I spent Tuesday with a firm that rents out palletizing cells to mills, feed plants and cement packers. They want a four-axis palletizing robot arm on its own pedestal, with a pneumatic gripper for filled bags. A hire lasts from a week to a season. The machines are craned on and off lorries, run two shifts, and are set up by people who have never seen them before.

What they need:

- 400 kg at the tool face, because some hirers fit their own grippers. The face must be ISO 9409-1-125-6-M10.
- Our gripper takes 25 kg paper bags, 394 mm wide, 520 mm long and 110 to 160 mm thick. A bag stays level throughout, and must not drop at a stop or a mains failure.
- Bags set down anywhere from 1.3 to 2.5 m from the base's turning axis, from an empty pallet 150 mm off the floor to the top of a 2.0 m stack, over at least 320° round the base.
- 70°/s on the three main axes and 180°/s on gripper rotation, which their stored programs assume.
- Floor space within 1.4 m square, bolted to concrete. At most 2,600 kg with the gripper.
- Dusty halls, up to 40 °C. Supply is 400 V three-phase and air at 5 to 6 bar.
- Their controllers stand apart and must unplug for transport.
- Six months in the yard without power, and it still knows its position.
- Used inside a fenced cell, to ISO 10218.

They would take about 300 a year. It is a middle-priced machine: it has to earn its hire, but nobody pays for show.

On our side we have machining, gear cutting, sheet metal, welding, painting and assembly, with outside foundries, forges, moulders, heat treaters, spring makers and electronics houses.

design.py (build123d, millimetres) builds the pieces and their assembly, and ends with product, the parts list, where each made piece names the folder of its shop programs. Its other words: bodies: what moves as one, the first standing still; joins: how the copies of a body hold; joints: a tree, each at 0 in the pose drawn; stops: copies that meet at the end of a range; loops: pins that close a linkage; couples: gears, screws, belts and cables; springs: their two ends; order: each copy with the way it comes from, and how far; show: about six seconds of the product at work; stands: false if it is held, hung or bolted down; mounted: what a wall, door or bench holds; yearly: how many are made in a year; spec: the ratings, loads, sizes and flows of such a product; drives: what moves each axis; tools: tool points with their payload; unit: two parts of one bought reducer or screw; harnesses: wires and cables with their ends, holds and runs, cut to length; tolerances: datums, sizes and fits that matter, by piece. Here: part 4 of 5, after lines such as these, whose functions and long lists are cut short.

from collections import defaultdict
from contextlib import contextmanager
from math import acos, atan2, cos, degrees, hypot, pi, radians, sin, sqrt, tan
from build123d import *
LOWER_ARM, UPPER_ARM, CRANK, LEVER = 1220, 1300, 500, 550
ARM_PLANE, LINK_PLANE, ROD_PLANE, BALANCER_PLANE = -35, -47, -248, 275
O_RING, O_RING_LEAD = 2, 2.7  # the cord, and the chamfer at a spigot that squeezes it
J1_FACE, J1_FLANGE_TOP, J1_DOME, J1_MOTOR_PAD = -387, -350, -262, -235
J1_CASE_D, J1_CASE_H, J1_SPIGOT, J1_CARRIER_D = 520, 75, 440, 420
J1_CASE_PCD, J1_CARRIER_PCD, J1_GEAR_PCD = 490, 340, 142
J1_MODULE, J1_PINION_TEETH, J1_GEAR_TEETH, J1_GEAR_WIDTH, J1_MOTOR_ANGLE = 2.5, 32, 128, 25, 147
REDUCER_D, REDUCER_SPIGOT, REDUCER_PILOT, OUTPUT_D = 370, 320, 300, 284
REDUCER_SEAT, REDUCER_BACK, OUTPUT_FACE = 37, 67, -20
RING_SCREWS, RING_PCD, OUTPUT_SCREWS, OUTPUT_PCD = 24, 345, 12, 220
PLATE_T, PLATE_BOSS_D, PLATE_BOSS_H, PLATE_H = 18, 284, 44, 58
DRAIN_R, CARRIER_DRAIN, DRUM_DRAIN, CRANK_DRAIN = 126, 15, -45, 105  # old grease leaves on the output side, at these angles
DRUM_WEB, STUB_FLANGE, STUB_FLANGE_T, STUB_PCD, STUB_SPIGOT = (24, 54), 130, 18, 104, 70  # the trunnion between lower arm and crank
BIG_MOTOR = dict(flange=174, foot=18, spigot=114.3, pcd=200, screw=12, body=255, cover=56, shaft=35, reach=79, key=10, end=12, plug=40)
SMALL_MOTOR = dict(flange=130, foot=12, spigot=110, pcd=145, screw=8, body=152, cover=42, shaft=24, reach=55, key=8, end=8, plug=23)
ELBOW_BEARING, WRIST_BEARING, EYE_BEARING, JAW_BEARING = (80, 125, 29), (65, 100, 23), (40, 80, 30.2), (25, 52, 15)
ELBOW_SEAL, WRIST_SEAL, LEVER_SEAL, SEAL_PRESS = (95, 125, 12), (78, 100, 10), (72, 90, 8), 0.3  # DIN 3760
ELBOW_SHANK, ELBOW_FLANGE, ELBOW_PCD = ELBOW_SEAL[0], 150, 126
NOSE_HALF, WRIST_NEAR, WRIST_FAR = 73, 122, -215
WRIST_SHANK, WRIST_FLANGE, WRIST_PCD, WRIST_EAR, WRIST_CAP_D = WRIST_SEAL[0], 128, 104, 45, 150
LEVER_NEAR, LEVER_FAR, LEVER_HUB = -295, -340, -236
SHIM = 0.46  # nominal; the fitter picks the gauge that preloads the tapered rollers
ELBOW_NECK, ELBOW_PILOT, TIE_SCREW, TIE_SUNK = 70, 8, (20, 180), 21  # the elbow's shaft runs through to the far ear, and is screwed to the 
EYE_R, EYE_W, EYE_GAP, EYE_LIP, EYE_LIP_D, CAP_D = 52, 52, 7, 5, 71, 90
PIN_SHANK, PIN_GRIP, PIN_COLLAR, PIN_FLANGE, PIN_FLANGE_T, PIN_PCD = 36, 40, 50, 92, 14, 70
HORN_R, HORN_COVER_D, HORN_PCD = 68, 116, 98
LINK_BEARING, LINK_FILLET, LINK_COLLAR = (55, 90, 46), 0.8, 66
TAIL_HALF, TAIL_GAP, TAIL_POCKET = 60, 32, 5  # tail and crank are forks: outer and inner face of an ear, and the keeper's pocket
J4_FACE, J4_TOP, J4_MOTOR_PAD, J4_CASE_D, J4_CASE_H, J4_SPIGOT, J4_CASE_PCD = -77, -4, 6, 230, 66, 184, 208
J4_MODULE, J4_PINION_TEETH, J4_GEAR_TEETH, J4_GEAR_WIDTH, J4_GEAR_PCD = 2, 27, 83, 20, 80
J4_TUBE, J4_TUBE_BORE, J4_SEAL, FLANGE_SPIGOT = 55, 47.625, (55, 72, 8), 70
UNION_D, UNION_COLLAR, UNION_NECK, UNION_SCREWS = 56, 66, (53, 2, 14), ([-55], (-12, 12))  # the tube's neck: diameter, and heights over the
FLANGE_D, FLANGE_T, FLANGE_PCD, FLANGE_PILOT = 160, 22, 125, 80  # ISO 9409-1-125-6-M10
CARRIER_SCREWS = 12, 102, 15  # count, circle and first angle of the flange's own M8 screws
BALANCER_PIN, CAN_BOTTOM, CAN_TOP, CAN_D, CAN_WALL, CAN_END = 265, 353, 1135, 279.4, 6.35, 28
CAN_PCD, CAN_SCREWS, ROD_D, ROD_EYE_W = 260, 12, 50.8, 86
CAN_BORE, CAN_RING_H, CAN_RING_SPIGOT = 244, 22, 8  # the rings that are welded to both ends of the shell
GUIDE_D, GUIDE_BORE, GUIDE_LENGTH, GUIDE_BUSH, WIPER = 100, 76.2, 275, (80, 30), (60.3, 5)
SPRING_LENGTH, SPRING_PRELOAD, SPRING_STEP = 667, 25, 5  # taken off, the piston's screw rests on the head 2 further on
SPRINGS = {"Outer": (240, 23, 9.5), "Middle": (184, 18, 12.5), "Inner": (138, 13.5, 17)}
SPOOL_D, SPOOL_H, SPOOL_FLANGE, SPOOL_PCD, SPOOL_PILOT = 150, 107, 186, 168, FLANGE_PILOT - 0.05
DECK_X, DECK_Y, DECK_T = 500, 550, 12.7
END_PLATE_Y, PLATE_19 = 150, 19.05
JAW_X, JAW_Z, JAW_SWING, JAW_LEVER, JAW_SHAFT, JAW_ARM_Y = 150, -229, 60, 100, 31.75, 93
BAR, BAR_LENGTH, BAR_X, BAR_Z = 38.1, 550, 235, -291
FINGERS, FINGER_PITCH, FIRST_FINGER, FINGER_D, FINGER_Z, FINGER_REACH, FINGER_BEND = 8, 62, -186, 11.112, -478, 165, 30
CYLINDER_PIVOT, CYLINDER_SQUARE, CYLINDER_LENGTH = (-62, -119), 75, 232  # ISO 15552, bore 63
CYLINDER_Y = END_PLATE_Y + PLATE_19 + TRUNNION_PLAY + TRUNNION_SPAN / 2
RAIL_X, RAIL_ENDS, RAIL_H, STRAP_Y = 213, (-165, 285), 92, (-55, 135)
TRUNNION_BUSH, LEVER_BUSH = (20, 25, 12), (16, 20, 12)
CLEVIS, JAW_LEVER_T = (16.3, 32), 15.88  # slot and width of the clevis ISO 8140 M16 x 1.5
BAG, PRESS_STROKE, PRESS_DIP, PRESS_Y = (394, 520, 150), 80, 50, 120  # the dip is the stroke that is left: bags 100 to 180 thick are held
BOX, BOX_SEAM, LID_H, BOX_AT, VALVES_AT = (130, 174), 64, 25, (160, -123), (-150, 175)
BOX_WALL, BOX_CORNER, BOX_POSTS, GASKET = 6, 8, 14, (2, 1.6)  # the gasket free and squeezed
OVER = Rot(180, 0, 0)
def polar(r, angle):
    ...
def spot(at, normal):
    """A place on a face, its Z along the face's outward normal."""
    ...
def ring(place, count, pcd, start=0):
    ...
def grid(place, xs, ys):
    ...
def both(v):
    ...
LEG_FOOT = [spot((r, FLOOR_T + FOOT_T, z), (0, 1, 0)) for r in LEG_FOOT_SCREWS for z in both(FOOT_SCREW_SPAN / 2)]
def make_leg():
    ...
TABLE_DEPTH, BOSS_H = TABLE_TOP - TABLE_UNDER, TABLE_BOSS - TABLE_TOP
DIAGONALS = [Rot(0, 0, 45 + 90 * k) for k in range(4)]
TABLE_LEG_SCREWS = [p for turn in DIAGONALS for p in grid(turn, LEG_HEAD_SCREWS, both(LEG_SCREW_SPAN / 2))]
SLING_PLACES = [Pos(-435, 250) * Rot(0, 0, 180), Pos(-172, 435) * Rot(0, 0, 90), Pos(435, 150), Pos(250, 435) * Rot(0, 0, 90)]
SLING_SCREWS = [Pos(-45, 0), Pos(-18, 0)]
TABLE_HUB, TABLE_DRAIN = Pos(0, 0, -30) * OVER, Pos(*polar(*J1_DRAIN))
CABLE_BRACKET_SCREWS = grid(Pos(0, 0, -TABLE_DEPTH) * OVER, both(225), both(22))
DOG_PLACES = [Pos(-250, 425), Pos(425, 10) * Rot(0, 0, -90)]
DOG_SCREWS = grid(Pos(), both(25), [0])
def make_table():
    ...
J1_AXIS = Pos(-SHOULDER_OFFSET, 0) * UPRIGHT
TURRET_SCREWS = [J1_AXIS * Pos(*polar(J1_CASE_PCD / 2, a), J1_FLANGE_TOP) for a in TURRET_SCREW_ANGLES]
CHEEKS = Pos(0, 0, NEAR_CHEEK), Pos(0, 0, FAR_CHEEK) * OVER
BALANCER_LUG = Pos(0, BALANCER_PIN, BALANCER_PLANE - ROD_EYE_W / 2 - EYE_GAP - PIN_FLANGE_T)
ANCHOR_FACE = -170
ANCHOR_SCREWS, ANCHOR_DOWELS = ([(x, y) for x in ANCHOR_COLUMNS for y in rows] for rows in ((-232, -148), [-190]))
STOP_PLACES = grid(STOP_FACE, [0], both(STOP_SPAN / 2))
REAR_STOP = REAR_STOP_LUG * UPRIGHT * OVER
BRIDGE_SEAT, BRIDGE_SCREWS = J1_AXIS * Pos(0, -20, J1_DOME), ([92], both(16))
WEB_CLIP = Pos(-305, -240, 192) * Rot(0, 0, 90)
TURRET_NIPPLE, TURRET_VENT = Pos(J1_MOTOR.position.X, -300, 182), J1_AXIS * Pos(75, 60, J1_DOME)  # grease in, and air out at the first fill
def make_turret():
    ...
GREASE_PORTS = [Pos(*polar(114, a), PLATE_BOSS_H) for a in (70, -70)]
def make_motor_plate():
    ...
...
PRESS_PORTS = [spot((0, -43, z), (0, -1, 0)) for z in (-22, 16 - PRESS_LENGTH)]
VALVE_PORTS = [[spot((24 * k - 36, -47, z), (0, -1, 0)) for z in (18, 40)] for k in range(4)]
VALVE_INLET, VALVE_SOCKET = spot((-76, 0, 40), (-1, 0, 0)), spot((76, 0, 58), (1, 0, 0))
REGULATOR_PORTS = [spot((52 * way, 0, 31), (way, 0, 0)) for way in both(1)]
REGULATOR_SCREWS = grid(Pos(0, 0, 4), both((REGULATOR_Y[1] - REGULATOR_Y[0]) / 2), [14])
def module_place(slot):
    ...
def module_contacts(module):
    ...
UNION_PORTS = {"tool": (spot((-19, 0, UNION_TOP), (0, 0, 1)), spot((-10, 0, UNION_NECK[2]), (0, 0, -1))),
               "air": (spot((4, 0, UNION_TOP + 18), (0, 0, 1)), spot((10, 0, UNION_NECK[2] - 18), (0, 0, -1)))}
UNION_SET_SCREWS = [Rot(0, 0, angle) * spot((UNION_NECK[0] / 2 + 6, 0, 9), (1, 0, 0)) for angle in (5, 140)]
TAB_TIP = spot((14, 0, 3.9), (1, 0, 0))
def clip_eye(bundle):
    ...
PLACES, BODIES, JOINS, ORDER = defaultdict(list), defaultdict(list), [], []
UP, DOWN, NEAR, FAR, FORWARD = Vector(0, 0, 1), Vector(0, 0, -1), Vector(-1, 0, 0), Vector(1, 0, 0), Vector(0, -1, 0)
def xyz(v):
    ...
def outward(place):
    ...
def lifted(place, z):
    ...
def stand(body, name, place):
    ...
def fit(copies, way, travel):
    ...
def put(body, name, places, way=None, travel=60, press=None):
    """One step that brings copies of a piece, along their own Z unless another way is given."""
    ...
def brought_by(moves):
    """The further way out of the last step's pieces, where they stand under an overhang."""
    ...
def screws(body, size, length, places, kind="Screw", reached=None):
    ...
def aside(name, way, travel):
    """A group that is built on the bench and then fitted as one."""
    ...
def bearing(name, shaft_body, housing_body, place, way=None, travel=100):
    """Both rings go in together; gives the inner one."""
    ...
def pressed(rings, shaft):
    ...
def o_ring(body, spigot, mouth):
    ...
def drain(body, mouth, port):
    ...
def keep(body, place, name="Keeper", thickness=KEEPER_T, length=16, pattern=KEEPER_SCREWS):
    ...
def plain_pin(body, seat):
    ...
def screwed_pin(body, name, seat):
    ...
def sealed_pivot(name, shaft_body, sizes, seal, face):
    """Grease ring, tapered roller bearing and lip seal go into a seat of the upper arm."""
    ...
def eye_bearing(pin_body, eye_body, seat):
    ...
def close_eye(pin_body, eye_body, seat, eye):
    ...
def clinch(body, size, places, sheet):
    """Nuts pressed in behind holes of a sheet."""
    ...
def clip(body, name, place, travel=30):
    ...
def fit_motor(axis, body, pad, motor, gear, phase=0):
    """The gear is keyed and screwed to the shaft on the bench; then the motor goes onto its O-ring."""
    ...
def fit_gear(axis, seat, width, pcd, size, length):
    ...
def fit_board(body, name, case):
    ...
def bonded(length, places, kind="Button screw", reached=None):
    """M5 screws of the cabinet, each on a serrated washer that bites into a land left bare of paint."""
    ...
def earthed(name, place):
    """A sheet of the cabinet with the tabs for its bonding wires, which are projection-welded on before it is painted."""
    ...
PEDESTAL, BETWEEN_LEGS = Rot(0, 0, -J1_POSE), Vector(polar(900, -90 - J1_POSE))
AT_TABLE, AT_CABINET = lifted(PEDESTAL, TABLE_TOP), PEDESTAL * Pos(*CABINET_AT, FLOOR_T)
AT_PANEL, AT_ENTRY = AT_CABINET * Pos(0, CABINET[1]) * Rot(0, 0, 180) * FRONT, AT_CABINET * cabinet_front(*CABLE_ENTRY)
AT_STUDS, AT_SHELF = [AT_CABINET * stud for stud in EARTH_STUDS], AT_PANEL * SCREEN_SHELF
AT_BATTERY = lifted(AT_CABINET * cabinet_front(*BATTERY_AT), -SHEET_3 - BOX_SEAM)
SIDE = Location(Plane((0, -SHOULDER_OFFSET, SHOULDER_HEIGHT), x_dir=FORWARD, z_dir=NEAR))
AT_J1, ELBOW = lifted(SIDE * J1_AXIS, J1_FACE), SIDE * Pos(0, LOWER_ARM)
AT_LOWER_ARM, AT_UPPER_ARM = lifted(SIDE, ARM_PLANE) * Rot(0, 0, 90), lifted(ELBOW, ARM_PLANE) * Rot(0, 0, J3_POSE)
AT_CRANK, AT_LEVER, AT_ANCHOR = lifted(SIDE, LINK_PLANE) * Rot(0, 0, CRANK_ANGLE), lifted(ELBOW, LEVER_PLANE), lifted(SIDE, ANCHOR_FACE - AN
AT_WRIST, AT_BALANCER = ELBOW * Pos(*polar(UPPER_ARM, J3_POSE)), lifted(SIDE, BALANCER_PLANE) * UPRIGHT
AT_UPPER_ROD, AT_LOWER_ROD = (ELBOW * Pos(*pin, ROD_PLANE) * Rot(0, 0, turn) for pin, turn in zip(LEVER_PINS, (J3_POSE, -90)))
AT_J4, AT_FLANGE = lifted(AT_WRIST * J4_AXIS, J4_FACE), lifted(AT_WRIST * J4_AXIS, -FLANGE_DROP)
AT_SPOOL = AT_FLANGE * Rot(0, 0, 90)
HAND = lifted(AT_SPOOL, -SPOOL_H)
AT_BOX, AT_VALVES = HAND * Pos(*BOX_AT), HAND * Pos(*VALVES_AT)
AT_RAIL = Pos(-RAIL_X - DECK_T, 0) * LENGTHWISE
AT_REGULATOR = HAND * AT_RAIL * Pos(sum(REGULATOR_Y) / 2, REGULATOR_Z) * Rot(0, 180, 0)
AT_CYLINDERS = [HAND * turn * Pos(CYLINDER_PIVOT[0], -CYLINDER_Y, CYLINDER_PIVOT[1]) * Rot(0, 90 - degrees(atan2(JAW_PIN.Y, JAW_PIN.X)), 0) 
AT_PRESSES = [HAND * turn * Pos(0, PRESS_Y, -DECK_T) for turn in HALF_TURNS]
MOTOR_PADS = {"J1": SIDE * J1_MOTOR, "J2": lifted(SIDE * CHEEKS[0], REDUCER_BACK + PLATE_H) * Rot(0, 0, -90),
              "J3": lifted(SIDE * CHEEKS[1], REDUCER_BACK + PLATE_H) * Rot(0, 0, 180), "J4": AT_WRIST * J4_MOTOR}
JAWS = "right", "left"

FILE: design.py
def build_pedestal():
    put("base", "Floor plate", PEDESTAL)
    width, depth, height = CABINET
    for k, s in enumerate(both(1), 1):
        place = AT_CABINET * Location(Plane((s * width / 2, depth / 2, height / 2), x_dir=UP, z_dir=(-s, 0, 0)))
        with aside(f"cabinet side {k}", UP, 60):
            side = put("base", "Cabinet side", place)
            for row in SIDE_NUTS:
                clinch("base", 5, [place * hole for hole in row], side)
    for x in both(CABINET_X):
        bonded(12, grid(lifted(AT_CABINET, SHEET_3), [x], CABINET_DEPTHS), "Screw", [NEAR * (x / 4), UP * 700])
    with aside("cabinet front", outward(AT_ENTRY), 100):
        front, face = earthed("Cabinet front", AT_CABINET * FRONT), AT_CABINET * cabinet_front(0, 0)
        hatch = face * Pos(*BATTERY_AT)
        clinch("base", 5, grid(face, HOOD_COLUMNS, CABINET_ROWS[-1:]) + grid(AT_ENTRY, *ENTRY_SCREWS) + grid(hatch, *BATTERY_SCREWS), front)
        clinch("base", 6, [face * Pos(*CABINET_CLIP)], front)
        with aside("battery case", -outward(face), 40):
            put("base", "Battery case", AT_BATTERY)
            put("base", "Gland", AT_BATTERY * BATTERY_GLAND)
            fit_board("base", "Battery board", AT_BATTERY)
        bonded(12, grid(hatch, *BOX_SCREWS))
        clip("base", "Trunk clip", face * Pos(*CABINET_CLIP))
        put("base", "Cable entry", AT_ENTRY)
        screws("base", 5, 16, grid(lifted(AT_ENTRY, ENTRY_T - 5), *ENTRY_SCREWS))
    bonded(10, grid(face, both(CABINET_X), CABINET_ROWS[:-1]))
    with aside("cabinet hood", UP, 60):
        earthed("Cabinet hood", AT_CABINET)
    for length, places in zip((12, 10), HOOD_SCREWS):
        bonded(length, [AT_CABINET * p for p in places])
    put("base", "Earth stud", [lifted(stud, 12) for stud in AT_STUDS])
    put("base", "Earth lock washer", AT_STUDS)
    with aside("connector panel", outward(AT_PANEL), 130):
        earthed("Connector panel", AT_PANEL)
        for name, socket in (("Power socket", POWER_SOCKET), ("Signal socket", SIGNAL_SOCKET)):
            put("base", name, AT_PANEL * socket["at"])
            screws("base", socket["screw"], 12, socket_screws(lifted(AT_PANEL * socket["at"], 4), socket))
        put("base", "Tool socket", AT_PANEL * PANEL_TOOL)
        put("base", "Air bulkhead", AT_PANEL * PANEL_AIR)
        put("base", "Screen bracket", AT_SHELF, -outward(AT_PANEL))
        bonded(10, [AT_SHELF * screw for screw in SHELF_SCREWS])
        for kind, place in SCREEN_CLAMPS:
            put("base", f"{kind} screen clamp", AT_SHELF * place, travel=30)
            screws("base", 4, 8, lifted(AT_SHELF * place, 2 * CLAMP_T))
    bonded(12, grid(lifted(AT_PANEL, SHEET_5), both(CABINET_X), CABINET_ROWS[:2]))
    put("base", "Earth nut", [lifted(stud, LOCK_WASHER[2] + RING_LUG) for stud in AT_STUDS], travel=300)
    brought_by([outward(AT_PANEL) * 300])
    put("base", "Leg", [PEDESTAL * turn * FRONT for turn in DIAGONALS], UP, 800)
    screws("base", 16, 60, [PEDESTAL * turn * FRONT * foot for turn in DIAGONALS for foot in LEG_FOOT])
    with aside("table", UP, 100):
        table, guide = put("base", "Table", AT_TABLE), lifted(AT_TABLE, -TABLE_DEPTH) * OVER
        put("base", "J1 tube", lifted(AT_TABLE, BOSS_H - 30), press=table)
        put("base", f"O-ring {J1_SLEEVE[0]}", lifted(AT_TABLE, BOSS_H + 0.42 * O_RING), travel=240)
        drain("base", lifted(AT_TABLE * TABLE_DRAIN, BOSS_H), AT_TABLE * TABLE_DRAIN * TABLE_HUB)
        for name, places, pattern in (("Sling guide", SLING_PLACES, SLING_SCREWS), ("Lashing angle", DOG_PLACES, DOG_SCREWS)):
            put("base", name, [AT_TABLE * p for p in places])
            screws("base", 12, 20, [lifted(AT_TABLE, STRAP_T) * p * screw for p in places for screw in pattern])
    screws("base", 16, 90, [lifted(AT_TABLE, -16) * p for p in TABLE_LEG_SCREWS])
    return guide


def build_turret(guide):
    with aside("turret", UP, 300):
        turret = put("turret", "Turret", SIDE)
        o_ring("turret", J1_SPIGOT, AT_J1 * OVER)
        with aside("J1 reducer", DOWN, 150):
            fit([stand("turret", "J1 reducer case", AT_J1), stand("base", "J1 reducer carrier", AT_J1 * PEDESTAL), stand("J1 input", "J1 reducer input", AT_J1)], UP, 0)
            fit_gear("J1", AT_J1 * J1_GEAR_SEAT, J1_GEAR_WIDTH, J1_GEAR_PCD, 8, 25)
        screws("turret", 16, 100, ring(lifted(AT_J1, -J1_CASE_H) * OVER, 12, J1_CASE_PCD, 15))
        screws("turret", 16, 60, [SIDE * p for p in TURRET_SCREWS])
    screws("base", 16, 70, ring(AT_TABLE * TABLE_HUB, 12, J1_CARRIER_PCD, 15), reached=[DOWN * 100, BETWEEN_LEGS])
    put("base", "Cable guide", guide, travel=40)
    screws("base", 8, 16, [lifted(AT_TABLE * p, SHEET_5) for p in CABLE_BRACKET_SCREWS], reached=[DOWN * 280, BETWEEN_LEGS])
    put("turret", "J1 seal", lifted(SIDE * J1_AXIS, J1_DOME), press=turret)
    fit_motor("J1", "turret", MOTOR_PADS["J1"], BIG_MOTOR, "J1 pinion", 180 / J1_PINION_TEETH - J1_MOTOR_ANGLE)
    with aside("cable bridge", UP, 60):
        clinch("turret", 6, [SIDE * BRIDGE_SEAT * BRIDGE_CLIP], put("turret", "Cable bridge", SIDE * BRIDGE_SEAT))
        clip("turret", "Trunk clip", SIDE * BRIDGE_SEAT * BRIDGE_CLIP)
    screws("turret", 8, 12, grid(lifted(SIDE * BRIDGE_SEAT, SHEET_3), *BRIDGE_SCREWS))
    clip("turret", "Arm clip", SIDE * WEB_CLIP)
    put("turret", "Grease nipple", SIDE * TURRET_NIPPLE)
    put("turret", "Grease plug", SIDE * TURRET_VENT)
    put("turret", "Stop pad", [SIDE * p for p in STOP_PLACES])
    put("turret", "Stop pad", SIDE * REAR_STOP)


def fit_shoulder_drive(axis, cheek, body, turn):
    """The reducer slides through the cheek into its link; plate and case share one ring of screws."""
    seat, carrier = lifted(cheek, REDUCER_BACK), cheek * Rot(0, 0, turn)
    fit([stand("turret", "Shoulder reducer case", cheek), stand(body, "Shoulder reducer carrier", carrier)], outward(cheek), 150)
    heads = ring(lifted(carrier, REDUCER_BACK + 6), OUTPUT_SCREWS, OUTPUT_PCD)
    put(body, "Hard washer", heads)  # liquid sealant on the output's face and in these threads keeps the grease in
    screws(body, 16, 130, [lifted(head, HARD_WASHER[2]) for head in heads])
    put("turret", f"O-ring {REDUCER_PILOT}", lifted(seat, 0.42 * O_RING))
    put("turret", "Motor plate", seat)
    screws("turret", 12, 80, ring(lifted(seat, PLATE_T), RING_SCREWS, RING_PCD))
    for name, port in zip(("Grease nipple", "Grease plug"), GREASE_PORTS):
        put("turret", name, seat * port)
    fit_motor(axis, "turret", MOTOR_PADS[axis], BIG_MOTOR, "Shoulder reducer input")


def build_arms():
    """The crank is slid onto the lower arm's trunnion; both hang between the cheeks while the reducers go in."""
    seats, stub = {"crank": AT_CRANK * CRANK_SEAT, "upper arm": AT_UPPER_ARM * TAIL_SEAT}, AT_LOWER_ARM * STUB_SEAT
    with aside("lower arm", FORWARD * 0.8 + UP * 0.6, 500):
        put("lower arm", "Lower arm", AT_LOWER_ARM)
        for stop in (ARM_STOP, LINK_STOP):
            put("lower arm", "Stop pad", AT_LOWER_ARM * stop)
        drain("lower arm", AT_LOWER_ARM * DRUM_MOUTH, AT_LOWER_ARM * DRUM_PORT)
        trunnion = put("lower arm", "Shoulder trunnion", stub, travel=120)
        screws("lower arm", 10, 30, ring(lifted(stub, STUB_FLANGE_T - 10.5), 6, STUB_PCD))
        pressed([bearing("Link bearing", "lower arm", "crank", lifted(stub, STUB_START))], trunnion)
        keep("lower arm", lifted(stub, STUB_START + LINK_BEARING[2]), "Link keeper")
        with aside("crank", FAR, 100):
            forks = [put("crank", "Crank", AT_CRANK)]
            drain("crank", AT_CRANK * CRANK_MOUTH, AT_CRANK * CRANK_PORT)
            put("crank", "Stop pad", AT_CRANK * CRANK_STOP)
    fit_shoulder_drive("J3", SIDE * CHEEKS[1], "crank", -CRANK_ANGLE - CRANK_DRAIN - CARRIER_DRAIN)
    fit_shoulder_drive("J2", SIDE * CHEEKS[0], "lower arm", 90 + DRUM_DRAIN - CARRIER_DRAIN)
    with aside("upper arm", FORWARD * 0.6 + UP * 0.8, 400):
        forks.append(put("upper arm", "Upper arm", AT_UPPER_ARM))
        for face in ELBOW_FACES:
            sealed_pivot("Elbow", "lower arm", ELBOW_BEARING, ELBOW_SEAL, AT_UPPER_ARM * face)
        for face in NOSE_FACES:
            sealed_pivot("Wrist", "wrist", WRIST_BEARING, WRIST_SEAL, AT_UPPER_ARM * face)
        for place in PIVOT_NIPPLES:
            put("upper arm", "Small nipple", AT_UPPER_ARM * place)
        clip("upper arm", "Arm clip", AT_UPPER_ARM * BOOM_CLIP, 110)
    near, far = (AT_LOWER_ARM * face for face in FORK_FACES)
    put("lower arm", "Balancer trunnion", near, travel=280)
    put("lower arm", "Elbow sleeve", lifted(far, -ELBOW_PILOT - SHIM) * OVER, FAR, 80)
    put("lower arm", "Elbow shim", lifted(far, -ELBOW_PILOT - SHIM))
    put("lower arm", "Lever trunnion", far)
    screws("lower arm", *TIE_SCREW, lifted(far, LEVER_END - 0.2 - TIE_SUNK))
    for face in (near, far):
        put("lower arm", "Screw M12x40", ring(lifted(face, HUB_H - HUB_SUNK), 8, ELBOW_PCD, 22.5), travel=120)
    with aside("rear link", -FORWARD, 150):
        link, rings = put("rear link", "Rear link", SIDE * Pos(*polar(CRANK, CRANK_ANGLE), LINK_PLANE) * Rot(0, 0, 90)), []
        for body, seat in seats.items():
            rings.append(bearing("Link bearing", body, "rear link", lifted(seat, LINK_START), FAR))
            put("rear link", "Link ring", lifted(seat, LINK_START) * OVER, press=link)
            put(body, "Link spacer", lifted(seat, -LINK_START))
    for (body, seat), fork, inner in zip(seats.items(), forks, rings):  # the pins go in chilled
        pressed([inner], put(body, "Tail pin", seat, FAR, 125, press=fork))
        keep(body, lifted(seat, TAIL_HALF - TAIL_POCKET))


HORN_SEAT = AT_UPPER_ROD * Pos(UPPER_ARM, 0, EYE_W / 2)


def build_wrist():
    with aside("wrist", FORWARD * 0.8 + DOWN * 0.6, 300):
        wrist = put("wrist", "Wrist", AT_WRIST)
        horn_ring = eye_bearing("upper rod", "wrist", HORN_SEAT)
        o_ring("wrist", J4_SPIGOT, AT_J4 * OVER)
        with aside("J4 reducer", DOWN, 100):
            fit([stand("wrist", "J4 reducer case", AT_J4), stand("hand", "J4 reducer carrier", AT_J4 * Rot(0, 0, 90)), stand("J4 input", "J4 reducer input", AT_J4)], UP, 0)
            fit_gear("J4", AT_J4 * J4_GEAR_SEAT, J4_GEAR_WIDTH, J4_GEAR_PCD, 6, 20)
        screws("wrist", 10, 90, ring(lifted(AT_J4, -J4_CASE_H) * OVER, 8, J4_CASE_PCD, 22.5))
        with aside("tool flange", DOWN, 200):
            put("hand", "J4 tube", lifted(AT_SPOOL, 11), press=put("hand", "Tool flange", AT_SPOOL))
            put("hand", f"O-ring {FLANGE_SPIGOT}", lifted(AT_SPOOL, FLANGE_T + 0.42 * O_RING), travel=170)
            drain("hand", AT_SPOOL * FLANGE_MOUTH, AT_SPOOL * FLANGE_PORT)
        screws("hand", 8, 30, ring(lifted(AT_SPOOL, 9) * OVER, *CARRIER_SCREWS))
        put("wrist", "J4 seal", AT_WRIST * WRIST_TOP, press=wrist)
        with aside("socket plate", UP, 30):
            put("wrist", "Socket plate", AT_WRIST * WRIST_TOP)
            put("wrist", "Tool socket", AT_WRIST * WRIST_TOP * TOOL_SOCKET)
            put("wrist", "Air bulkhead", AT_WRIST * WRIST_TOP * TOOL_AIR)
        screws("wrist", 6, 16, grid(lifted(AT_WRIST * WRIST_TOP, SHEET_5), *SOCKET_PLATE_FEET))
        fit_motor("J4", "wrist", MOTOR_PADS["J4"], SMALL_MOTOR, "J4 pinion", 180 / J4_PINION_TEETH + 90)
        clip("wrist", "Arm clip", AT_WRIST * HORN_CLIP)
        clip("wrist", "Branch clip", AT_WRIST * STRUT_CLIP)
        put("wrist", "Grease nipple", AT_WRIST * Pos(*WRIST_NIPPLE, 150))
        put("wrist", "Grease plug", AT_WRIST * WRIST_VENT)
    for seat in WRIST_SEATS:
        put("wrist", "Wrist shim", AT_WRIST * seat)
        put("wrist", "Wrist trunnion", lifted(AT_WRIST * seat, SHIM), travel=150)
        screws("wrist", 10, 30, ring(lifted(AT_WRIST * seat, 9 + SHIM), 6, WRIST_PCD))
    put("wrist", "Wrist cap", lifted(AT_WRIST, WRIST_NEAR), press=wrist)
    return horn_ring


def build_levelling(horn_ring):
    """Both rods are hung at their lower ends; the lever then slides onto its trunnion and into their eyes."""
    anchor_seat, lever_seats = AT_ANCHOR * ANCHOR_SEAT, [AT_LEVER * Pos(*pin, LEVER_HALF + PIN_FLANGE_T) for pin in LEVER_PINS]
    put("turret", "Anchor dowel", [SIDE * Pos(x, y, ANCHOR_FACE + 22) * OVER for x, y in ANCHOR_DOWELS], press="Turret-1")
    with aside("anchor", FAR, 60):
        put("turret", "Anchor", AT_ANCHOR)
        anchor_pin = plain_pin("turret", anchor_seat)
    screws("turret", 16, 70, [AT_ANCHOR * Pos(x, y, -ANCHOR_HALF) * OVER for x, y in ANCHOR_SCREWS])
    clip("turret", "Arm clip", AT_ANCHOR * ANCHOR_CLIP)
    with aside("upper rod", FAR, 60):
        put("upper rod", "Upper rod", AT_UPPER_ROD)
        pressed([horn_ring], plain_pin("upper rod", HORN_SEAT))
        eyes = [eye_bearing("lever", "upper rod", lever_seats[0])]
    keep("upper rod", lifted(HORN_SEAT, EYE_START + EYE_BEARING[2]))
    put("wrist", "Horn cover", AT_WRIST * HORN_FACE)
    screws("wrist", 6, 12, ring(lifted(AT_WRIST * HORN_FACE, 3), 8, HORN_PCD))
    with aside("lower rod", FAR, 60):
        put("lower rod", "Lower rod", AT_LOWER_ROD)
        eyes.append(eye_bearing("lever", "lower rod", lever_seats[1]))
        pressed([eye_bearing("turret", "lower rod", anchor_seat)], anchor_pin)
    close_eye("turret", "lower rod", anchor_seat, "Lower rod-1")
    mouth, width = AT_LEVER * LEVER_MOUTH, WRIST_BEARING[2]
    with aside("lever", FAR, 130):
        put("lever", "Lever seal", lifted(ELBOW, LEVER_HUB), press=put("lever", "Lever", AT_LEVER))
        for seat, inner in zip(lever_seats, eyes):
            pressed([inner], screwed_pin("lever", "Lever pin", seat))
        first = bearing("Wrist bearing", "lower arm", "lever", lifted(mouth, -LEVER_SEAT))
        put("lower arm", "Lever sleeve", lifted(mouth, width - LEVER_SEAT), travel=100)
        pressed([first, bearing("Wrist bearing", "lower arm", "lever", lifted(mouth, 2 * width + LEVER_SPACER - LEVER_SEAT) * OVER, outward(mouth))], "Lever trunnion-1")
    keep("lower arm", lifted(AT_LOWER_ARM * FORK_FACES[1], LEVER_END), "Lever keeper", 8, 20, LEVER_KEEPER_SCREWS)
    put("lever", "Lever cover", mouth)
    screws("lever", 8, 20, ring(lifted(mouth, 8), 4, LEVER_COVER_PCD))
    put("lever", "Small nipple", mouth * LEVER_NIPPLE)
    for seat, name in zip(lever_seats, ("Upper rod", "Lower rod")):
        close_eye("lever", name.lower(), seat, f"{name}-1")

def spring_ends(name):
    return [lifted(AT_BALANCER, PISTON_AT - SPRING_LENGTH / 2 + z) for z in both(fitted_length(name) / 2)]


def build_balancer():
    """It is closed in a press, and hung with the lower arm upright."""
    foot, head = lifted(SIDE * BALANCER_LUG, PIN_FLANGE_T), lifted(AT_LOWER_ARM * FORK_FACES[0], BALANCER_SEAT)
    cover, piston, eye = lifted(AT_BALANCER, CAN_BOTTOM + CAN_END), lifted(AT_BALANCER, PISTON_AT), lifted(foot, EYE_GAP)
    under, at_eye = lifted(cover, -CAN_END) * OVER, SIDE * Pos(0, BALANCER_PIN, BALANCER_PLANE)
    pin = screwed_pin("turret", "Balancer pin", foot)
    with aside("balancer", NEAR, 120):
        put("balancer", "Can cover", cover)
        with aside("guide tube", UP, 40):
            put("balancer", "Guide ring", lifted(cover, GUIDE_FOOT + GUIDE_LENGTH - GUIDE_BUSH[1]), press=put("balancer", "Guide tube", lifted(cover, GUIDE_FOOT)))
        put("balancer", "Rod wiper", under, press=put("balancer", "Rod bush", lifted(cover, BUSH_T - CAN_END), DOWN))
        screws("balancer", 6, 55, ring(under, 6, BUSH_PCD))
        put("balancer", "Flush nipple", under * BUSH_NIPPLE)
        with aside("balancer rod", DOWN, 750):  # held by its flats, the rod takes the eye with 400 N m
            put("balancer rod", "Balancer rod", lifted(AT_BALANCER, ROD_FOOT))
            put("balancer rod", "Rod stud", lifted(AT_BALANCER, ROD_FOOT + 38), DOWN)
            rod_eye = put("balancer rod", "Rod eye", at_eye, DOWN)
            put("balancer rod", "Rod set screw", at_eye * lifted(ROD_LOCK, (ROD_D - ROD_EYE_W) / 2 + 16), travel=25)
        for name in reversed(SPRINGS):
            put("balancer", f"{name} spring", spring_ends(name)[0], travel=700)
        put("balancer rod", "Piston", piston)
        screws("balancer rod", 20, 70, lifted(piston, PISTON_T))
        with aside("can", UP, 780):
            can = put("balancer", "Can", lifted(cover, CAN_RING_H))
            JOINS.extend([put("balancer", "Can ring", end, -outward(end)), can, "weld"] for end in (cover, lifted(cover, CAN_LENGTH) * OVER))
        screws("balancer", 8, 40, ring(lifted(cover, 6 - CAN_END) * OVER, CAN_SCREWS, CAN_PCD, 15))
        put("balancer", "Balancer head", lifted(ELBOW, BALANCER_PLANE), UP)
        screws("balancer", 8, 35, ring(lifted(AT_BALANCER, CAN_TOP - 11), CAN_SCREWS, CAN_PCD, 15))
        pressed([eye_bearing("lower arm", "balancer", head)], "Balancer trunnion-1")
        pressed([bearing("Eye bearing", "turret", "balancer rod", lifted(eye, ROD_EYE_RING + k * EYE_BEARING[2]), FAR) for k in (1, 0)], pin)
        put("balancer rod", "Rod eye ring", eye, FAR, press=rod_eye)
    keep("turret", lifted(eye, ROD_EYE_W - EYE_LIP), "Balancer keeper", 13, 25)
    close_eye("lower arm", "balancer", head, "Balancer head-1")


def build_jaw(side, turn):
    """Shaft, arms and lever are pinned together; both finger bars stand the same way round."""
    jaw, pivot = f"{side} jaw", turn * Pos(JAW_X, 0, JAW_Z) * FRONT
    shaft = pivot * Rot(0, 0, 90 - JAW_SWING / 2)
    with aside(f"{side} jaw shaft", -FORWARD, 120):
        copy = put(jaw, "Jaw shaft", shaft)
        for z in both(JAW_ARM_Y):
            arm = put(jaw, "Jaw arm", lifted(pivot, z - PLATE_19 / 2), outward(pivot) * (z / JAW_ARM_Y), 160)
            pressed([put(jaw, "Cross pin", lifted(lifted(shaft, z) * Rot(0, 90, 0), -25), press=copy)], arm)
    return shaft, copy


def build_gripper():
    turns = [HAND * turn for turn in HALF_TURNS]
    with aside("gripper", DOWN, 60):
        rings, shafts = [], []
        for turn in turns:
            plate = turn * Pos(0, -END_PLATE_Y) * FRONT
            with aside(f"end plate {len(rings) + 1}", -FORWARD, 120):
                put("hand", "Trunnion bush", plate * Pos(*CYLINDER_PIVOT, PLATE_19 - TRUNNION_BUSH[2]), press=put("hand", "End plate", plate))
                rings.append([bearing("Jaw bearing", f"{side} jaw", "hand", plate * Pos(x, JAW_Z), -outward(plate)) for side, x in zip(JAWS, both(JAW_X if shafts else -JAW_X))])
            shafts = shafts or [build_jaw(*jaw) for jaw in zip(JAWS, turns)]
        with aside("deck", UP, 350):
            put("hand", "Spool dowel", ring(lifted(HAND, -12), 2, SPOOL_PCD), press=put("hand", "Deck", lifted(HAND, -DECK_T)))
            put("hand", "Flange dowel", lifted(AT_SPOOL * FLANGE_DOWEL, -DOWEL_DEPTH), press=put("hand", "Spool", AT_SPOOL))
            put("hand", "Screw M8x25", ring(lifted(HAND, 14), 8, SPOOL_PCD, 22.5), travel=130)
            for place in AT_PRESSES:
                fit([stand("hand", "Press cylinder", place), stand("press", "Press rod", place)], DOWN, 40)
                screws("hand", 6, 25, grid(lifted(place, DECK_T), *PRESS_SCREWS))
        screws("hand", 8, 20, [p for turn in turns for p in grid(lifted(turn, -8.2), END_PLATE_SCREWS, [-END_PLATE_Y - PLATE_19 / 2])])
        put("press", "Rod nut", [lifted(place, PRESS_Z + 2 * DECK_T) for place in AT_PRESSES], DOWN)
        put("press", "Press plate", lifted(HAND, PRESS_Z), DOWN)
        for side, turn, cylinder, (shaft, copy), inners in zip(JAWS, turns, AT_CYLINDERS, shafts, zip(*rings)):
            jaw, barrel, piston = f"{side} jaw", f"{side} cylinder", f"{side} rod"
            pressed(inners, copy)
            pin = lifted(cylinder, JAW_PIN.length) * FRONT
            with aside(barrel, outward(shaft), 60):
                fit([stand(barrel, "Jaw cylinder", cylinder), stand(piston, "Jaw rod", cylinder)], UP, 0)
                put(barrel, "Cylinder switch", [cylinder * p for p in SWITCHES])
                screws(barrel, 3, 6, [lifted(cylinder * p, 2) for p in SWITCHES])
                with aside(f"{side} lever", DOWN, 60):
                    lever = put(jaw, "Jaw lever", lifted(shaft, CYLINDER_Y - JAW_LEVER_T / 2))
                    put(jaw, "Lever bush", shaft * Pos(JAW_LEVER, 0, CYLINDER_Y - LEVER_BUSH[2] / 2), press=lever)
                for flank in (pin, pin * OVER):
                    put(piston, "Hard washer", lifted(flank, CLEVIS[1] / 2))
                put(piston, "Clevis screw", lifted(pin, 20), travel=70)
                put(piston, "Lock nut", lifted(pin, -20) * OVER)
            pressed([put(jaw, "Cross pin", lifted(lifted(shaft, CYLINDER_Y) * FRONT, -25), press=copy)], lever)
            bracket = turn * Pos(0, -BRACKET_Y) * FRONT
            with aside(f"{side} bracket", outward(bracket), 60):
                put("hand", "Trunnion bush", bracket * Pos(*CYLINDER_PIVOT), press=put("hand", "Cylinder bracket", bracket))
                screws("hand", 6, 10, [bracket * p for p in BRACKET_SPARES], "Button screw")
            screws("hand", 6, 25, grid(turn, BRACKET_SCREWS, [-BRACKET_Y - DECK_T / 2]))
        for side, turn in zip(reversed(JAWS), turns):
            rail = turn * AT_RAIL
            with aside(f"{side} guide", -outward(rail), 100):
                put("hand", "Side rail", rail)
                put("hand", "Rail hanger", grid(lifted(rail, -PLATE_19), HANGER_Y, [0]), -outward(rail))
                screws("hand", 8, 20, [p * OVER for y in HANGER_Y for p in grid(rail * Pos(y, 0, 9 - PLATE_19), *HANGER_SCREWS)])
                put("hand", "Guide strap", grid(lifted(rail, DECK_T), STRAP_Y, [0]))
                screws("hand", 8, 20, [p * OVER for p in grid(rail, STRAP_Y, STRAP_TOP)])
                put("hand", "Bag guide", lifted(rail, DECK_T + STRAP_T))
                screws("hand", 5, 12, [p * OVER for p in grid(lifted(rail, DECK_T), STRAP_Y, STRAP_LOW)], "Button screw")
        put("hand", "Slot washer", [lifted(HAND, -DECK_T) * hole for hole in HANGER_HOLES], travel=20)  # 20 kN a screw press on the deck with 95 MPa
        screws("hand", 8, 30, [lifted(HAND, SLOT_WASHER[2] - DECK_T) * hole for hole in HANGER_HOLES])
        for side, way, turn in zip(JAWS, (1, -1), reversed(HALF_TURNS)):
            jaw, bar = f"{side} jaw", HAND * Pos(way * BAR_X, 0, BAR_Z)
            with aside(f"{side} fingers", FAR * way, 200):
                put(jaw, "Finger bar", bar)
                put(jaw, "Thin nut", [p * OVER for p in grid(lifted(bar, -BAR / 2), [0], FINGER_YS)])
                put(jaw, "Finger", [p * turn for p in grid(lifted(bar, FINGER_TOP - BAR_Z), [0], FINGER_YS)], DOWN, 80)
                put(jaw, "Nut", grid(lifted(bar, BAR / 2), [0], FINGER_YS))
            screws(jaw, 8, 55, [bar * spot((way * BAR / 2, y, z), (way, 0, 0)) for y in both(JAW_ARM_Y) for z in BAR_SCREWS])
        clip("hand", "Hose clip", HAND * DECK_CLIP)
        put("hand", "Regulator", AT_REGULATOR)
        screws("hand", 5, 12, [AT_REGULATOR * p for p in REGULATOR_SCREWS])
        put("hand", "Valve terminal", AT_VALVES)
        screws("hand", 5, 16, grid(lifted(AT_VALVES, 6), *VALVE_SCREWS))
        with aside("junction box", UP, 40):
            put("hand", "Junction box", AT_BOX)
            put("hand", "Box socket", AT_BOX * BOX_SOCKET)
            put("hand", "Gland", AT_BOX * BOX_GLAND)
            put("hand", "Small gland", [p * OVER for p in grid(AT_BOX, *SWITCH_GLANDS)])
            put("hand", "Blanking plug", [AT_BOX * p for p in BOX_SPARES])
        put("hand", "Sealing washer", grid(lifted(AT_BOX, BOX_WALL - SPOT_FACE), *BOX_FEET), travel=70)
        put("hand", "Screw M5x16", grid(lifted(AT_BOX, BOX_WALL - SPOT_FACE + SEALING_WASHER[2]), *BOX_FEET), travel=80)
        fit_board("hand", "Gripper board", AT_BOX)
        lid = lifted(AT_BOX, BOX_SEAM + GASKET[1] + LID_H)
        put("hand", "Box gasket", lifted(AT_BOX, BOX_SEAM), travel=30)
        put("hand", "Box lid", lid * OVER, UP, 30)
        screws("hand", 5, 30, grid(lifted(lid, -5.5), *BOX_SCREWS))
    put("hand", "Screw M10x70", ring(lifted(HAND, 55) * OVER, 6, FLANGE_PCD), travel=460)


def close_covers():
    """What goes on once the harnesses are in."""
    top = AT_WRIST * WRIST_TOP
    fit([stand("hand", "Union rotor", top), stand("wrist", "Union housing", top)], UP, 45)
    for screw in UNION_SET_SCREWS:
        put("hand", "Union set screw", top * screw, travel=8)
    screws("wrist", 6, 12, grid(lifted(top, 2), *UNION_SCREWS))
    with aside("cabinet back", outward(AT_PANEL), 7):
        earthed("Cabinet back", AT_PANEL)
    brought_by([Plane(AT_PANEL).x_dir * 1100])
    for x in both(CABINET_X):
        bonded(10, grid(lifted(AT_PANEL, SHEET_3), [x], CABINET_ROWS[2:]), reached=[Plane(AT_PANEL).x_dir * (-x / 2), -BETWEEN_LEGS])
    hatch = AT_CABINET * cabinet_front(*BATTERY_AT)
    put("base", "Battery hatch", hatch, travel=900)
    put("base", "Button screw M5x10", grid(lifted(hatch, SHEET_3), *BATTERY_SCREWS), travel=900)
    put("upper arm", "Elbow cover", AT_UPPER_ARM * HATCH)
    screws("upper arm", 6, 10, grid(lifted(AT_UPPER_ARM * HATCH, SHEET_1), *HATCH_SCREWS), "Button screw")
    put("bag", "Bag", HAND * Pos(0, sum(FINGER_YS) / FINGERS, PRESS_Z - BAG[2] / 2), FORWARD, 600)


build_turret(build_pedestal())
build_arms()
build_levelling(build_wrist())
build_balancer()
build_gripper()
close_covers()


def copies(name, piece):
    return [place * piece for place in PLACES[name]]


# ======== Wiring and hoses ========
# The controller, with its breakers, amplifiers, brake outputs and two-channel stop circuit, is left out; its three cables and the air hose plug into the
# cabinet's back from outside, and no plug fits another's socket. A stop cuts the 400 V and the brakes' 24 V; the jaws keep their air, so that no bag drops,
# until the regulator's hand valve vents them. Each cable is drawn in by its bare end, from its motor down, and the clips are then closed round the bundle.
#   400 V three-phase, up to 16 A rms over a cycle on J1 to J3 (18 A at rated torque, 32 A at peak) and 7 A on J4: amplifier, 40 A contacts of the power socket, 4 or 1.5 mm2 cable, motor
#   24 V brake release, 1.3 A each: brake output, 16 A contacts of the power socket, the same cable, brake
#   5 V, 0.3 A each: amplifier, signal socket, 8x0.34 cable, encoder and the motor's thermal protector
#   6 V backup, under 1 mA: battery board, each encoder's terminals 7 and 8 in the signal socket, encoders
#   24 V tool supply, 0.5 A: tool I/O, tool sockets in panel and wrist, slip ring, gripper board, valves and reed switches
#   protective earth: the power socket's frame and the cabinet's sheets to studs in the floor plate, and each motor's terminal 3 to its frame
#   screens: from the shell of each motor's and encoder's plug to a clamp on the screen bracket, and on through the connector panel to the sockets' housings
#   air at 5 to 6 bar: 8 mm hose through the bulkheads in panel and wrist, rotary union, regulator, valve terminal, 6 mm hoses, cylinders
ENCODER_NETS = "+5V", "0V", "DATA+", "DATA-", "REQUEST+", "REQUEST-", "+6V", "GND"
TOOL_NETS = "IS_SHUT", "GND", "SHUT", "OPEN", "PRESS", "RELEASE", "+24V", "IS_OPEN"
# The valve terminal has a pin for each coil: the common, then A and B of right jaw, front press, left jaw and rear press. The board pairs them, at these pins.
VALVE_NETS, VALVE_PINS = ("GND", *("OPEN", "SHUT", "PRESS", "RELEASE") * 2), (1, 4, 2, 6, 8, 5, 3, 7, 9)
# The reed switches of both jaws lie in series: a signal comes only when both jaws are there.
SWITCH_NETS = {"right shut": ("LEFT_SHUT", "IS_SHUT"), "right open": ("LEFT_OPEN", "IS_OPEN"), "left shut": ("LEFT_SHUT", "+24VS"), "left open": ("LEFT_OPEN", "+24VS")}
COLOURS = "white", "brown", "green", "yellow", "grey", "pink", "red", "blue", "black"
AIR_MAIN, AIR_BRANCH = (8, "black"), (6, "blue")
LENGTHS = {
    "tool in to fan": 250, "air in to fan": 265,
    **{f"J{k} {line} in to J{k} {line} screen": free for line, row in (("power", (83.5, 83, 83, 84)), ("encoder", [82] * 4)) for k, free in enumerate(row, 1)},
    **{f"J{k} {line} screen to fan": free for line, row in (("power", (161, 155, 150, 165)), ("encoder", (190, 195, 205, 215))) for k, free in enumerate(row, 1)},
    "fan to entry": 57, "entry to cabinet": 355, "cabinet to dome": 1270, "dome to J1 power": 250, "dome to J1 encoder": 405,
    "dome to web": 380, "web to J2 power": 425, "web to J2 encoder": 580, "dome to anchor": 430, "anchor to J3 power": 395, "anchor to J3 encoder": 520,
    "dome to bridge": 205, "bridge to lower 1": 785, "lower 1 to lower 2": 445, "lower 2 to upper 1": 785, "upper 1 to upper 2": 910, "upper 2 to horn": 540,
    "horn to tool": 180, "horn to air": 275, "horn to strut": 615, "strut to J4 power": 265, "strut to J4 encoder": 290,
    "cells to case": 110, "case to fork": 215, **{f"fork to J{k} backup": free for k, free in enumerate((190, 175, 155, 140), 1)},
    **{f"{name} earth in to {name} earth out": free for name, free in (("socket", 135), ("panel", 145), ("back", 370), ("front", 145), ("hood", 100))},
    **{f"{name} in to {name} out": free for name, free in (("union lead", 74), ("union hose", 118), ("tool cable", 455), ("socket lead", 75), ("valve supply", 215))},
    "valve cable in to conduit": 525, "conduit to gland": 38, "gland to valve cable out": 100, "air supply in to deck": 445, "deck to air supply out": 355,
    **{f"{name} in to {name} gland": free for name, free in zip(SWITCH_NETS, (410, 425, 455, 480))}, **{f"{name} gland to {name} out": 100 for name in SWITCH_NETS},
    **{f"hose {k}{row} in to hose {k}{row} out": free for row, hoses in (("A", (425, 355, 615, 230)), ("B", (455, 420, 675, 320))) for k, free in enumerate(hoses, 1)}}


def points(frame, *places):
    return [xyz(frame * Pos(*p)) for p in places]


def plug(copy, kind, mouth, leaves=None, **more):
    return {"on": copy, "by": kind, "at": xyz(mouth), "out": xyz(outward(mouth)), **({"exit": xyz(leaves.normalized())} if leaves else {}), **more}


def hold(copy, place, how="by"):
    return {how: copy, "at": xyz(place), "along": xyz(outward(place))}


def in_clip(name, k, bundle):
    return hold(f"{name}-{k}", PLACES[name][k - 1] * clip_eye(bundle))


def tie(copy, frame, at, along):
    return hold(copy, frame * spot(at, along), "tie")


def run(start, end, *via, **more):
    return {"via": [start, LENGTHS[f"{start} to {end}"], *sum(via, []), end], **more}


def signal_cable(kind, start, end, nets, pins=range(1, 9), **more):
    return {"kind": kind, "from": start, "to": end, "cores": [[net, str(k), str(pin), colour, 0.3] for k, (net, pin, colour) in enumerate(zip(nets, pins, COLOURS), 1)], **more}


def hose(d, colour, start="", end=""):
    return {"kind": f"{colour} PU hose {d}x{d - 2}", "d": d, "from": start, "to": end}


def terminals(name, socket, x, y, row, pitch):
    """A row of spring terminals on the back of a panel socket."""
    place = AT_PANEL * socket["at"] * Pos(x, y, -INSERT_DEPTH) * Rot(0, 0, row) * OVER
    return plug(f"{name}-1", "spring", place, pitch=pitch, row=xyz(Plane(place).x_dir))


def encoder_terminals(k, twin):
    return terminals("Signal socket", SIGNAL_SOCKET, 0, ENCODER_PITCH * (k - 1.5) + 3 * twin, 0, 6.7)


def power_terminals(k):
    """A motor's cable ends in its own module of the power socket, and its brake cores in the nearer column of the module beside it."""
    back = lifted(AT_PANEL * POWER_SOCKET["at"], CONTACT_SUNK - INSERT_DEPTH)
    u, v, w, earth = module_contacts(MOTOR_MODULE)[4 * k:4 * k + 4]
    plus, minus, _ = module_contacts(BRAKE_MODULE)[3 * k:3 * k + 3]
    pins = {str(core): xyz(back * contact) for core, contact in enumerate((u, v, earth, plus, minus, w), 1)}
    return plug("Power socket-1", "ferrule", back * module_place(MOTOR_MODULE["slots"][k]) * OVER, pins=pins, amps=MOTOR_MODULE["amps"], mm2=MOTOR_MODULE["mm2"])


def arm_harness():
    top = AT_WRIST * WRIST_TOP
    ends = {"tool in": plug("Tool socket-1", "M12 8", lifted(AT_PANEL * PANEL_TOOL, -18) * OVER), "tool": plug("Tool socket-2", "M12 8", lifted(top * TOOL_SOCKET, -18) * OVER),
            "air in": plug("Air bulkhead-1", "fitting", lifted(AT_PANEL * PANEL_AIR, -20) * OVER), "air": plug("Air bulkhead-2", "fitting", lifted(top * TOOL_AIR, -20) * OVER)}
    cables = [signal_cable("8x0.25 screened torsion robot cable", "tool in", "tool", TOOL_NETS), hose(*AIR_MAIN, "air in", "air")]
    motors = {"J1": ("Main", 1, DOWN, None), "J2": ("Main", 3, FAR - FORWARD, -FORWARD), "J3": ("Main", 2, NEAR + DOWN, None), "J4": ("Wrist", 1, DOWN + FAR, FAR)}
    for k, (axis, (kind, n, power_leaves, encoder_leaves)) in enumerate(motors.items()):
        motor, amps, section, power_plug = (BIG_MOTOR, 16, 4, "M40 6") if kind == "Main" else (SMALL_MOTOR, 7, 1.5, "M23 6")
        ends |= {f"{axis} power in": power_terminals(k), f"{axis} encoder in": encoder_terminals(k, -1),
                 f"{axis} power": plug(f"{kind} motor stator-{n}", power_plug, MOTOR_PADS[axis] * power_socket(motor), power_leaves),
                 f"{axis} encoder": plug(f"{kind} motor cover-{n}", "M12 8", MOTOR_PADS[axis] * encoder_socket(motor), encoder_leaves)}
        cores = ("U", "black", amps), ("V", "brown", amps), ("PE", "green-yellow", 0), ("BRAKE+", "red 0.75 mm2", 1.3), ("BRAKE-", "blue 0.75 mm2", 1.3), ("W", "grey", amps)
        cables += [{"kind": f"6x{section} screened torsion robot cable", "d": SCREENED[kind], "from": f"{axis} power in", "to": f"{axis} power",
                    "cores": [[net if net == "PE" else f"{axis}_{net}", str(pin), str(pin), colour, load] for pin, (net, colour, load) in enumerate(cores, 1)]},
                   signal_cable("8x0.34 screened twisted-pair torsion robot cable", f"{axis} encoder in", f"{axis} encoder", [f"{axis}_{net}" for net in ENCODER_NETS[:6]] + list(ENCODER_NETS[6:]), d=SCREENED["Encoder"])]
    screened = [f"{axis} {line}" for line in ("power", "encoder") for axis in motors]
    holds = {"fan": {"at": xyz(lifted(AT_ENTRY, -50)), "along": xyz(outward(AT_ENTRY))}, "entry": hold("Cable entry-1", lifted(AT_ENTRY, ENTRY_T / 2)),
             "cabinet": in_clip("Trunk clip", 1, TRUNK_D), "dome": in_clip("Trunk clip", 2, TRUNK_D),
             **{name: in_clip("Arm clip", k, ARM_BUNDLE_D) for k, name in enumerate(("web", "upper 2", "horn", "anchor"), 1)}, "strut": in_clip("Branch clip", 1, BRANCH_D),
             "bridge": tie("Cable bridge-1", SIDE * BRIDGE_SEAT, (152, 0, 103), (50, 0, 14)),
             **{f"lower {k}": tie("Lower arm-1", AT_LOWER_ARM * bar, (TIE_SPUR / 2, 17.5, 0), (1, 0, 0)) for k, bar in enumerate(LOWER_TIE_BARS, 1)},
             "upper 1": tie("Upper arm-1", AT_UPPER_ARM * UPPER_TIE_BAR, (TIE_SPUR / 2, -17.5, 0), (1, 0, 0))}
    clamps = [hold(f"{kind} screen clamp-{k}", place * screen_eye(kind)) for kind in SCREENED for k, place in enumerate(PLACES[f"{kind} screen clamp"], 1)]
    holds |= {f"{cable} screen": clamp for cable, clamp in zip(screened, clamps)}
    runs = [run("tool in", "fan"), run("air in", "fan"), *(run(f"{cable} in", f"{cable} screen") for cable in screened), *(run(f"{cable} screen", "fan") for cable in screened),
            run("fan", "entry"),
            run("entry", "cabinet", points(AT_CABINET, (TRUNK_X, -80, 78), (TRUNK_X, -104, 145), (TRUNK_X, -62, 220)), cover="ties"),
            run("cabinet", "dome", points(PEDESTAL, (-125, -15, 560), (-130, -30, 780), (-30, -5, 990), (0, 0, 1300)), cover="braid"),
            run("dome", "J1 power", points(SIDE, (-405, -150, 45))),
            run("dome", "J1 encoder", points(SIDE, (-380, -140, 45), (-365, -40, 90), (-390, 50, 105))),
            run("dome", "web", points(SIDE, (-392, -160, 50), (-410, -160, 145), (-380, -200, 210))),
            run("web", "J2 power", points(SIDE, (-200, -215, 250), (-110, -180, 370))),
            run("web", "J2 encoder", points(SIDE, (-205, -215, 260), (-170, -180, 430), (-110, -110, 550))),
            run("dome", "anchor", points(SIDE, (-420, -170, -35), (-470, -185, -120), (-455, -190, -210))),
            run("anchor", "J3 power", points(SIDE, (-240, -180, -245), (-170, -125, -330))),
            run("anchor", "J3 encoder", points(SIDE, (-255, -182, -255), (-220, -110, -390), (-195, -20, -505))),
            run("dome", "bridge", points(SIDE, (-350, -170, 15)), cover="ties"),
            run("bridge", "lower 1", points(SIDE, (-110, -105, 40), (-20, 20, 42), (-10, 220, 38))),
            run("lower 1", "lower 2", cover="ties"),
            run("lower 2", "upper 1", points(AT_LOWER_ARM, (1030, 50, 0), (1200, 95, 0)), points(AT_UPPER_ARM, (-95, 15, 0), (-25, 110, 0)), cover="braid"),
            run("upper 1", "upper 2", points(AT_UPPER_ARM, (350, 160, 0), (700, 90, 0)), cover="ties"),
            run("upper 2", "horn", points(AT_UPPER_ARM, (1200, 0, 20), (1285, 0, -5)), points(AT_WRIST, (-8, 0, -110), (10, 3, -185), (55, 15, -226))),
            run("horn", "tool", points(AT_WRIST, (190, 65, -225))),
            run("horn", "air", points(AT_WRIST, (200, 55, -232), (265, 100, -200))),
            run("horn", "strut", points(AT_WRIST, (180, 80, -205), (225, 140, -155), (285, 235, -138), (375, 258, -122), (426, 188, -98))),
            run("strut", "J4 power", points(AT_WRIST, (345, 55, -30), (365, 55, 40))),
            run("strut", "J4 encoder", points(AT_WRIST, (335, 75, -55), (325, 130, -10), (328, 185, 40)))]
    return {"name": "Arm", "after": "Eye cap-4", "ends": ends, "holds": holds, "runs": runs, "cables": cables}


def battery_harness():
    ends = {f"J{k + 1} backup": encoder_terminals(k, 1) for k in range(4)}
    fork = AT_CABINET * spot((TRUNK_X - 125, 190, 250), (0, 0, -1))
    for end in ends.values():
        end["pins"] = {str(pin): xyz(Vector(end["at"]) + Vector(end["row"]) * (pin - 4.5) * end["pitch"]) for pin in (7, 8)}
    return {"name": "Battery", "after": "@connector panel", "ends": {"cells": {"board": "Battery board-1", "ref": "J1"}, **ends},
            "holds": {"case": hold("Gland-1", lifted(AT_BATTERY * BATTERY_GLAND, 12)), "fork": {"at": xyz(fork), "along": xyz(outward(fork))}},
            "runs": [run("cells", "case", points(AT_BATTERY, (42, -55, 48), (28, -68, 35))), run("case", "fork", cover="sleeve"), *(run("fork", end) for end in ends)],
            "wires": [[net, f"cells.{k + first}", f"{end}.{pin}", f"AWG24 {colour}", 0.01] for k, end in enumerate(ends) for net, first, pin, colour in (("+6V", 1, 7, "red"), ("GND", 5, 8, "blue"))]}


def earth_harnesses():
    """Bond the pedestal to the leading earth contact of the power socket's frame, and each loose sheet to the pedestal; turret and wrist are earthed through their motors' frames."""
    frame = plug("Power socket-1", "ferrule", AT_PANEL * POWER_SOCKET["at"] * Pos(51, 0, -INSERT_DEPTH) * OVER)
    studs = [{"on": f"Earth stud-{k}", "by": "ring M8", "at": xyz(lifted(stud, LOCK_WASHER[2])), "out": xyz(Plane(stud).x_dir), "row": xyz(UP)} for k, stud in enumerate(AT_STUDS, 1)]
    front, front_top, hood, panel, back = (plug(f"Earth tab-{k}", "spade 6.3", tab * TAB_TIP) for k, tab in enumerate(PLACES["Earth tab"], 1))
    for name, start, end in zip(("socket", "panel", "back", "front", "hood"), (*studs, front_top), (frame, panel, back, front, hood)):
        ends = {f"{name} earth in": start, f"{name} earth out": end}
        yield {"name": f"{name} earth".capitalize(), "after": "@connector panel", "ends": ends, "runs": [run(*ends)], "wires": [["PE", *(f"{end}.1" for end in ends), "4 mm2 green-yellow"]]}


def single(name, start, end, via, cable=None, holds={}, after="Screw M10x70-6", covers={}):
    """One cable or hose between two units; covers are named by the stop at which they end."""
    stops = [f"{name} in", *holds, f"{name} out"]
    return {"name": name.capitalize(), "after": after, "ends": {stops[0]: start, stops[-1]: end}, "holds": holds,
            "runs": [run(a, b, way, **({"cover": covers[b]} if b in covers else {})) for a, b, way in zip(stops, stops[1:], via)],
            "cables": [{**(cable or hose(*AIR_BRANCH)), "from": stops[0], "to": stops[-1]}]}

def gripper_harnesses():
    top, board = AT_WRIST * WRIST_TOP, [{"board": "Gripper board-1", "ref": f"J{k}", "fitted_in_place": True, "keyed": "label"} for k in range(1, 7)]
    socket, gland, on_bench = AT_BOX * BOX_SOCKET, AT_BOX * BOX_GLAND, "Screw M3x6-12"  # the box is wired and closed before the gripper goes on
    inlet, outlet = (plug("Regulator-1", "fitting", AT_REGULATOR * port) for port in reversed(REGULATOR_PORTS))
    (tool_in, tool_out), (air_in, air_out) = ([plug(f"Union {part}-1", kind, top * port) for part, port in zip(("housing", "rotor"), UNION_PORTS[line])]
                                              for line, kind in (("tool", "lead"), ("air", "fitting")))
    lead = signal_cable("8x0.14 cable", "", "", TOOL_NETS, d=5.5)
    yield single("union lead", plug("Tool socket-2", "M12 8", lifted(top * TOOL_SOCKET, 14), keyed="coding"), tool_in, [[]], lead, after="Union housing-1")
    yield single("union hose", plug("Air bulkhead-2", "fitting", lifted(top * TOOL_AIR, 16)), air_in, [[]], hose(*AIR_MAIN), after="Union housing-1")
    # The gripper parts from the robot at this plug and at the regulator's push-in fitting; plug and hose pass the spool's window.
    yield single("tool cable", tool_out, plug("Box socket-1", "M12 8", lifted(socket, 14)), [points(HAND, (0, 8, 120), (4, -15, 62), (-3, -70, 42), (-25, -115, 40), (-10, -158, 42))], lead)
    yield single("socket lead", plug("Box socket-1", "lead", lifted(socket, -8) * OVER), board[0], [points(AT_BOX, (-22, -44, 54))], lead, after=on_bench)
    yield single("valve cable", plug("Valve terminal-1", "M12 12", AT_VALVES * VALVE_SOCKET), board[1],
                 [points(HAND, (20, 150, 45), (0, 100, 30), (-75, 65, 26), (-98, -20, 26), (-60, -100, 18), (0, -122, 20)), [], points(AT_BOX, (-25, -3, 54))],
                 signal_cable("9x0.14 cable", "", "", VALVE_NETS, VALVE_PINS, d=5.5),
                 {"conduit": {"at": xyz(lifted(gland, 50)), "along": xyz(outward(gland))}, "gland": hold("Gland-2", lifted(gland, 12))}, on_bench, {"conduit": "conduit 7"})
    ways = [(1, [(-160, -262, -108), (-120, -262, -70), (-40, -235, -52), (105, -195, -55)]), (3, [(-150, -256, -80), (-40, -228, -46), (125, -200, -62)]),
            (2, [(160, 262, -108), (120, 258, -66), (112, 160, -58), (125, 0, -58)]), (4, [(150, 256, -80), (70, 232, -46), (70, 190, -50), (114, 160, -56), (160, -5, -48)])]
    for k, ((name, nets), (n, via)) in enumerate(zip(SWITCH_NETS.items(), ways)):
        entry = PLACES["Small gland"][n - 1]
        x, y, _ = (AT_BOX.inverse() * entry).position
        yield single(name, plug(f"Cylinder switch-{k + 1}", "lead", PLACES["Cylinder switch"][k] * spot((15, 0, 2.5), (1, 0, 0))), board[2 + k],
                     [points(HAND, *via), points(AT_BOX, (x, y, 25), (1.5 * x, 0.82 * y, 48))], signal_cable("2x0.14 cable", "", "", nets, d=3),
                     {f"{name} gland": hold(f"Small gland-{n}", lifted(entry, 12))}, on_bench)
    yield single("air supply", air_out, inlet, [points(HAND, (0, -10, 120), (-2, -25, 80), (-3, -75, 60), (-45, -130, 40)), points(HAND, (-235, -115, 12), (-278, -40, -35), (-260, 40, -85))],
                 hose(*AIR_MAIN), {"deck": in_clip("Hose clip", 1, AIR_MAIN[0])})
    yield single("valve supply", outlet, plug("Valve terminal-1", "fitting", AT_VALVES * VALVE_INLET), [points(HAND, (-262, 235, -60), (-275, 205, 10))], hose(*AIR_MAIN))
    ways = [(1, "Jaw cylinder", AT_CYLINDERS[0], JAW_PORTS, [(-175, 20, -62), (-150, -100, -62), (-150, -165, -62)]), (2, "Press cylinder", AT_PRESSES[1], PRESS_PORTS, [(-120, 20, -85), (-40, -15, -85)]),
            (2, "Jaw cylinder", AT_CYLINDERS[1], JAW_PORTS, [(-90, 30, -105), (80, 25, -85), (150, 100, -62), (150, 165, -62)]), (1, "Press cylinder", AT_PRESSES[0], PRESS_PORTS, [(-70, 50, -62)])]
    for k, (ports, (n, kind, place, cylinder_ports, via)) in enumerate(zip(VALVE_PORTS, ways), 1):
        for row, (port, cylinder_port) in enumerate(zip(ports, cylinder_ports)):
            through = (VALVES_AT[0] + port.position.X, 100 - 22 * row, -10)
            yield single(f"hose {k}{'AB'[row]}", plug("Valve terminal-1", "fitting", AT_VALVES * port), plug(f"{kind}-{n}", "fitting", place * cylinder_port),
                         [points(HAND, through, *((x * (0.94 + 0.12 * row), y, z) for x, y, z in via))])


HARNESSES = [arm_harness(), battery_harness(), *earth_harnesses(), *gripper_harnesses()]


if __name__ == "__main__":
    assembly = Compound(children=[
        *copies("Leg", make_leg()),  # Leg
        *copies("Table", make_table()),  # Table
        *copies("Turret", make_turret()),  # Turret
        *copies("Motor plate", make_motor_plate()),  # Motor plate
        *copies("Lower arm", make_lower_arm()),  # Lower arm
        *copies("Crank", make_crank()),  # Crank
        *copies("Rear link", make_rear_link()),  # Rear link
        *copies("Upper rod", make_upper_rod()),  # Upper rod
        *copies("Lower rod", make_lower_rod()),  # Lower rod
        *copies("Lever", make_lever()),  # Lever
        *copies("Anchor", make_anchor()),  # Anchor
        *copies("Balancer head", make_balancer_head()),  # Balancer head
        *copies("Rod eye", make_rod_eye()),  # Rod eye
        *copies("Upper arm", make_upper_arm()),  # Upper arm
        *copies("Wrist", make_wrist()),  # Wrist
        *copies("Plain pin", make_plain_pin()),  # Plain pin
        *copies("Tail pin", make_tail_pin()),  # Tail pin
        *copies("Shoulder trunnion", make_shoulder_trunnion()),  # Shoulder trunnion
        *copies("Lever pin", make_lever_pin()),  # Lever pin
        *copies("Balancer pin", make_balancer_pin()),  # Balancer pin
        *copies("Lever trunnion", make_lever_trunnion()),  # Lever trunnion
        *copies("Wrist trunnion", make_wrist_trunnion()),  # Wrist trunnion
        *copies("Balancer trunnion", make_balancer_trunnion()),  # Balancer trunnion
        *copies("Finger", make_finger()),  # Finger
        *copies("J1 pinion", make_j1_pinion()),  # J1 pinion
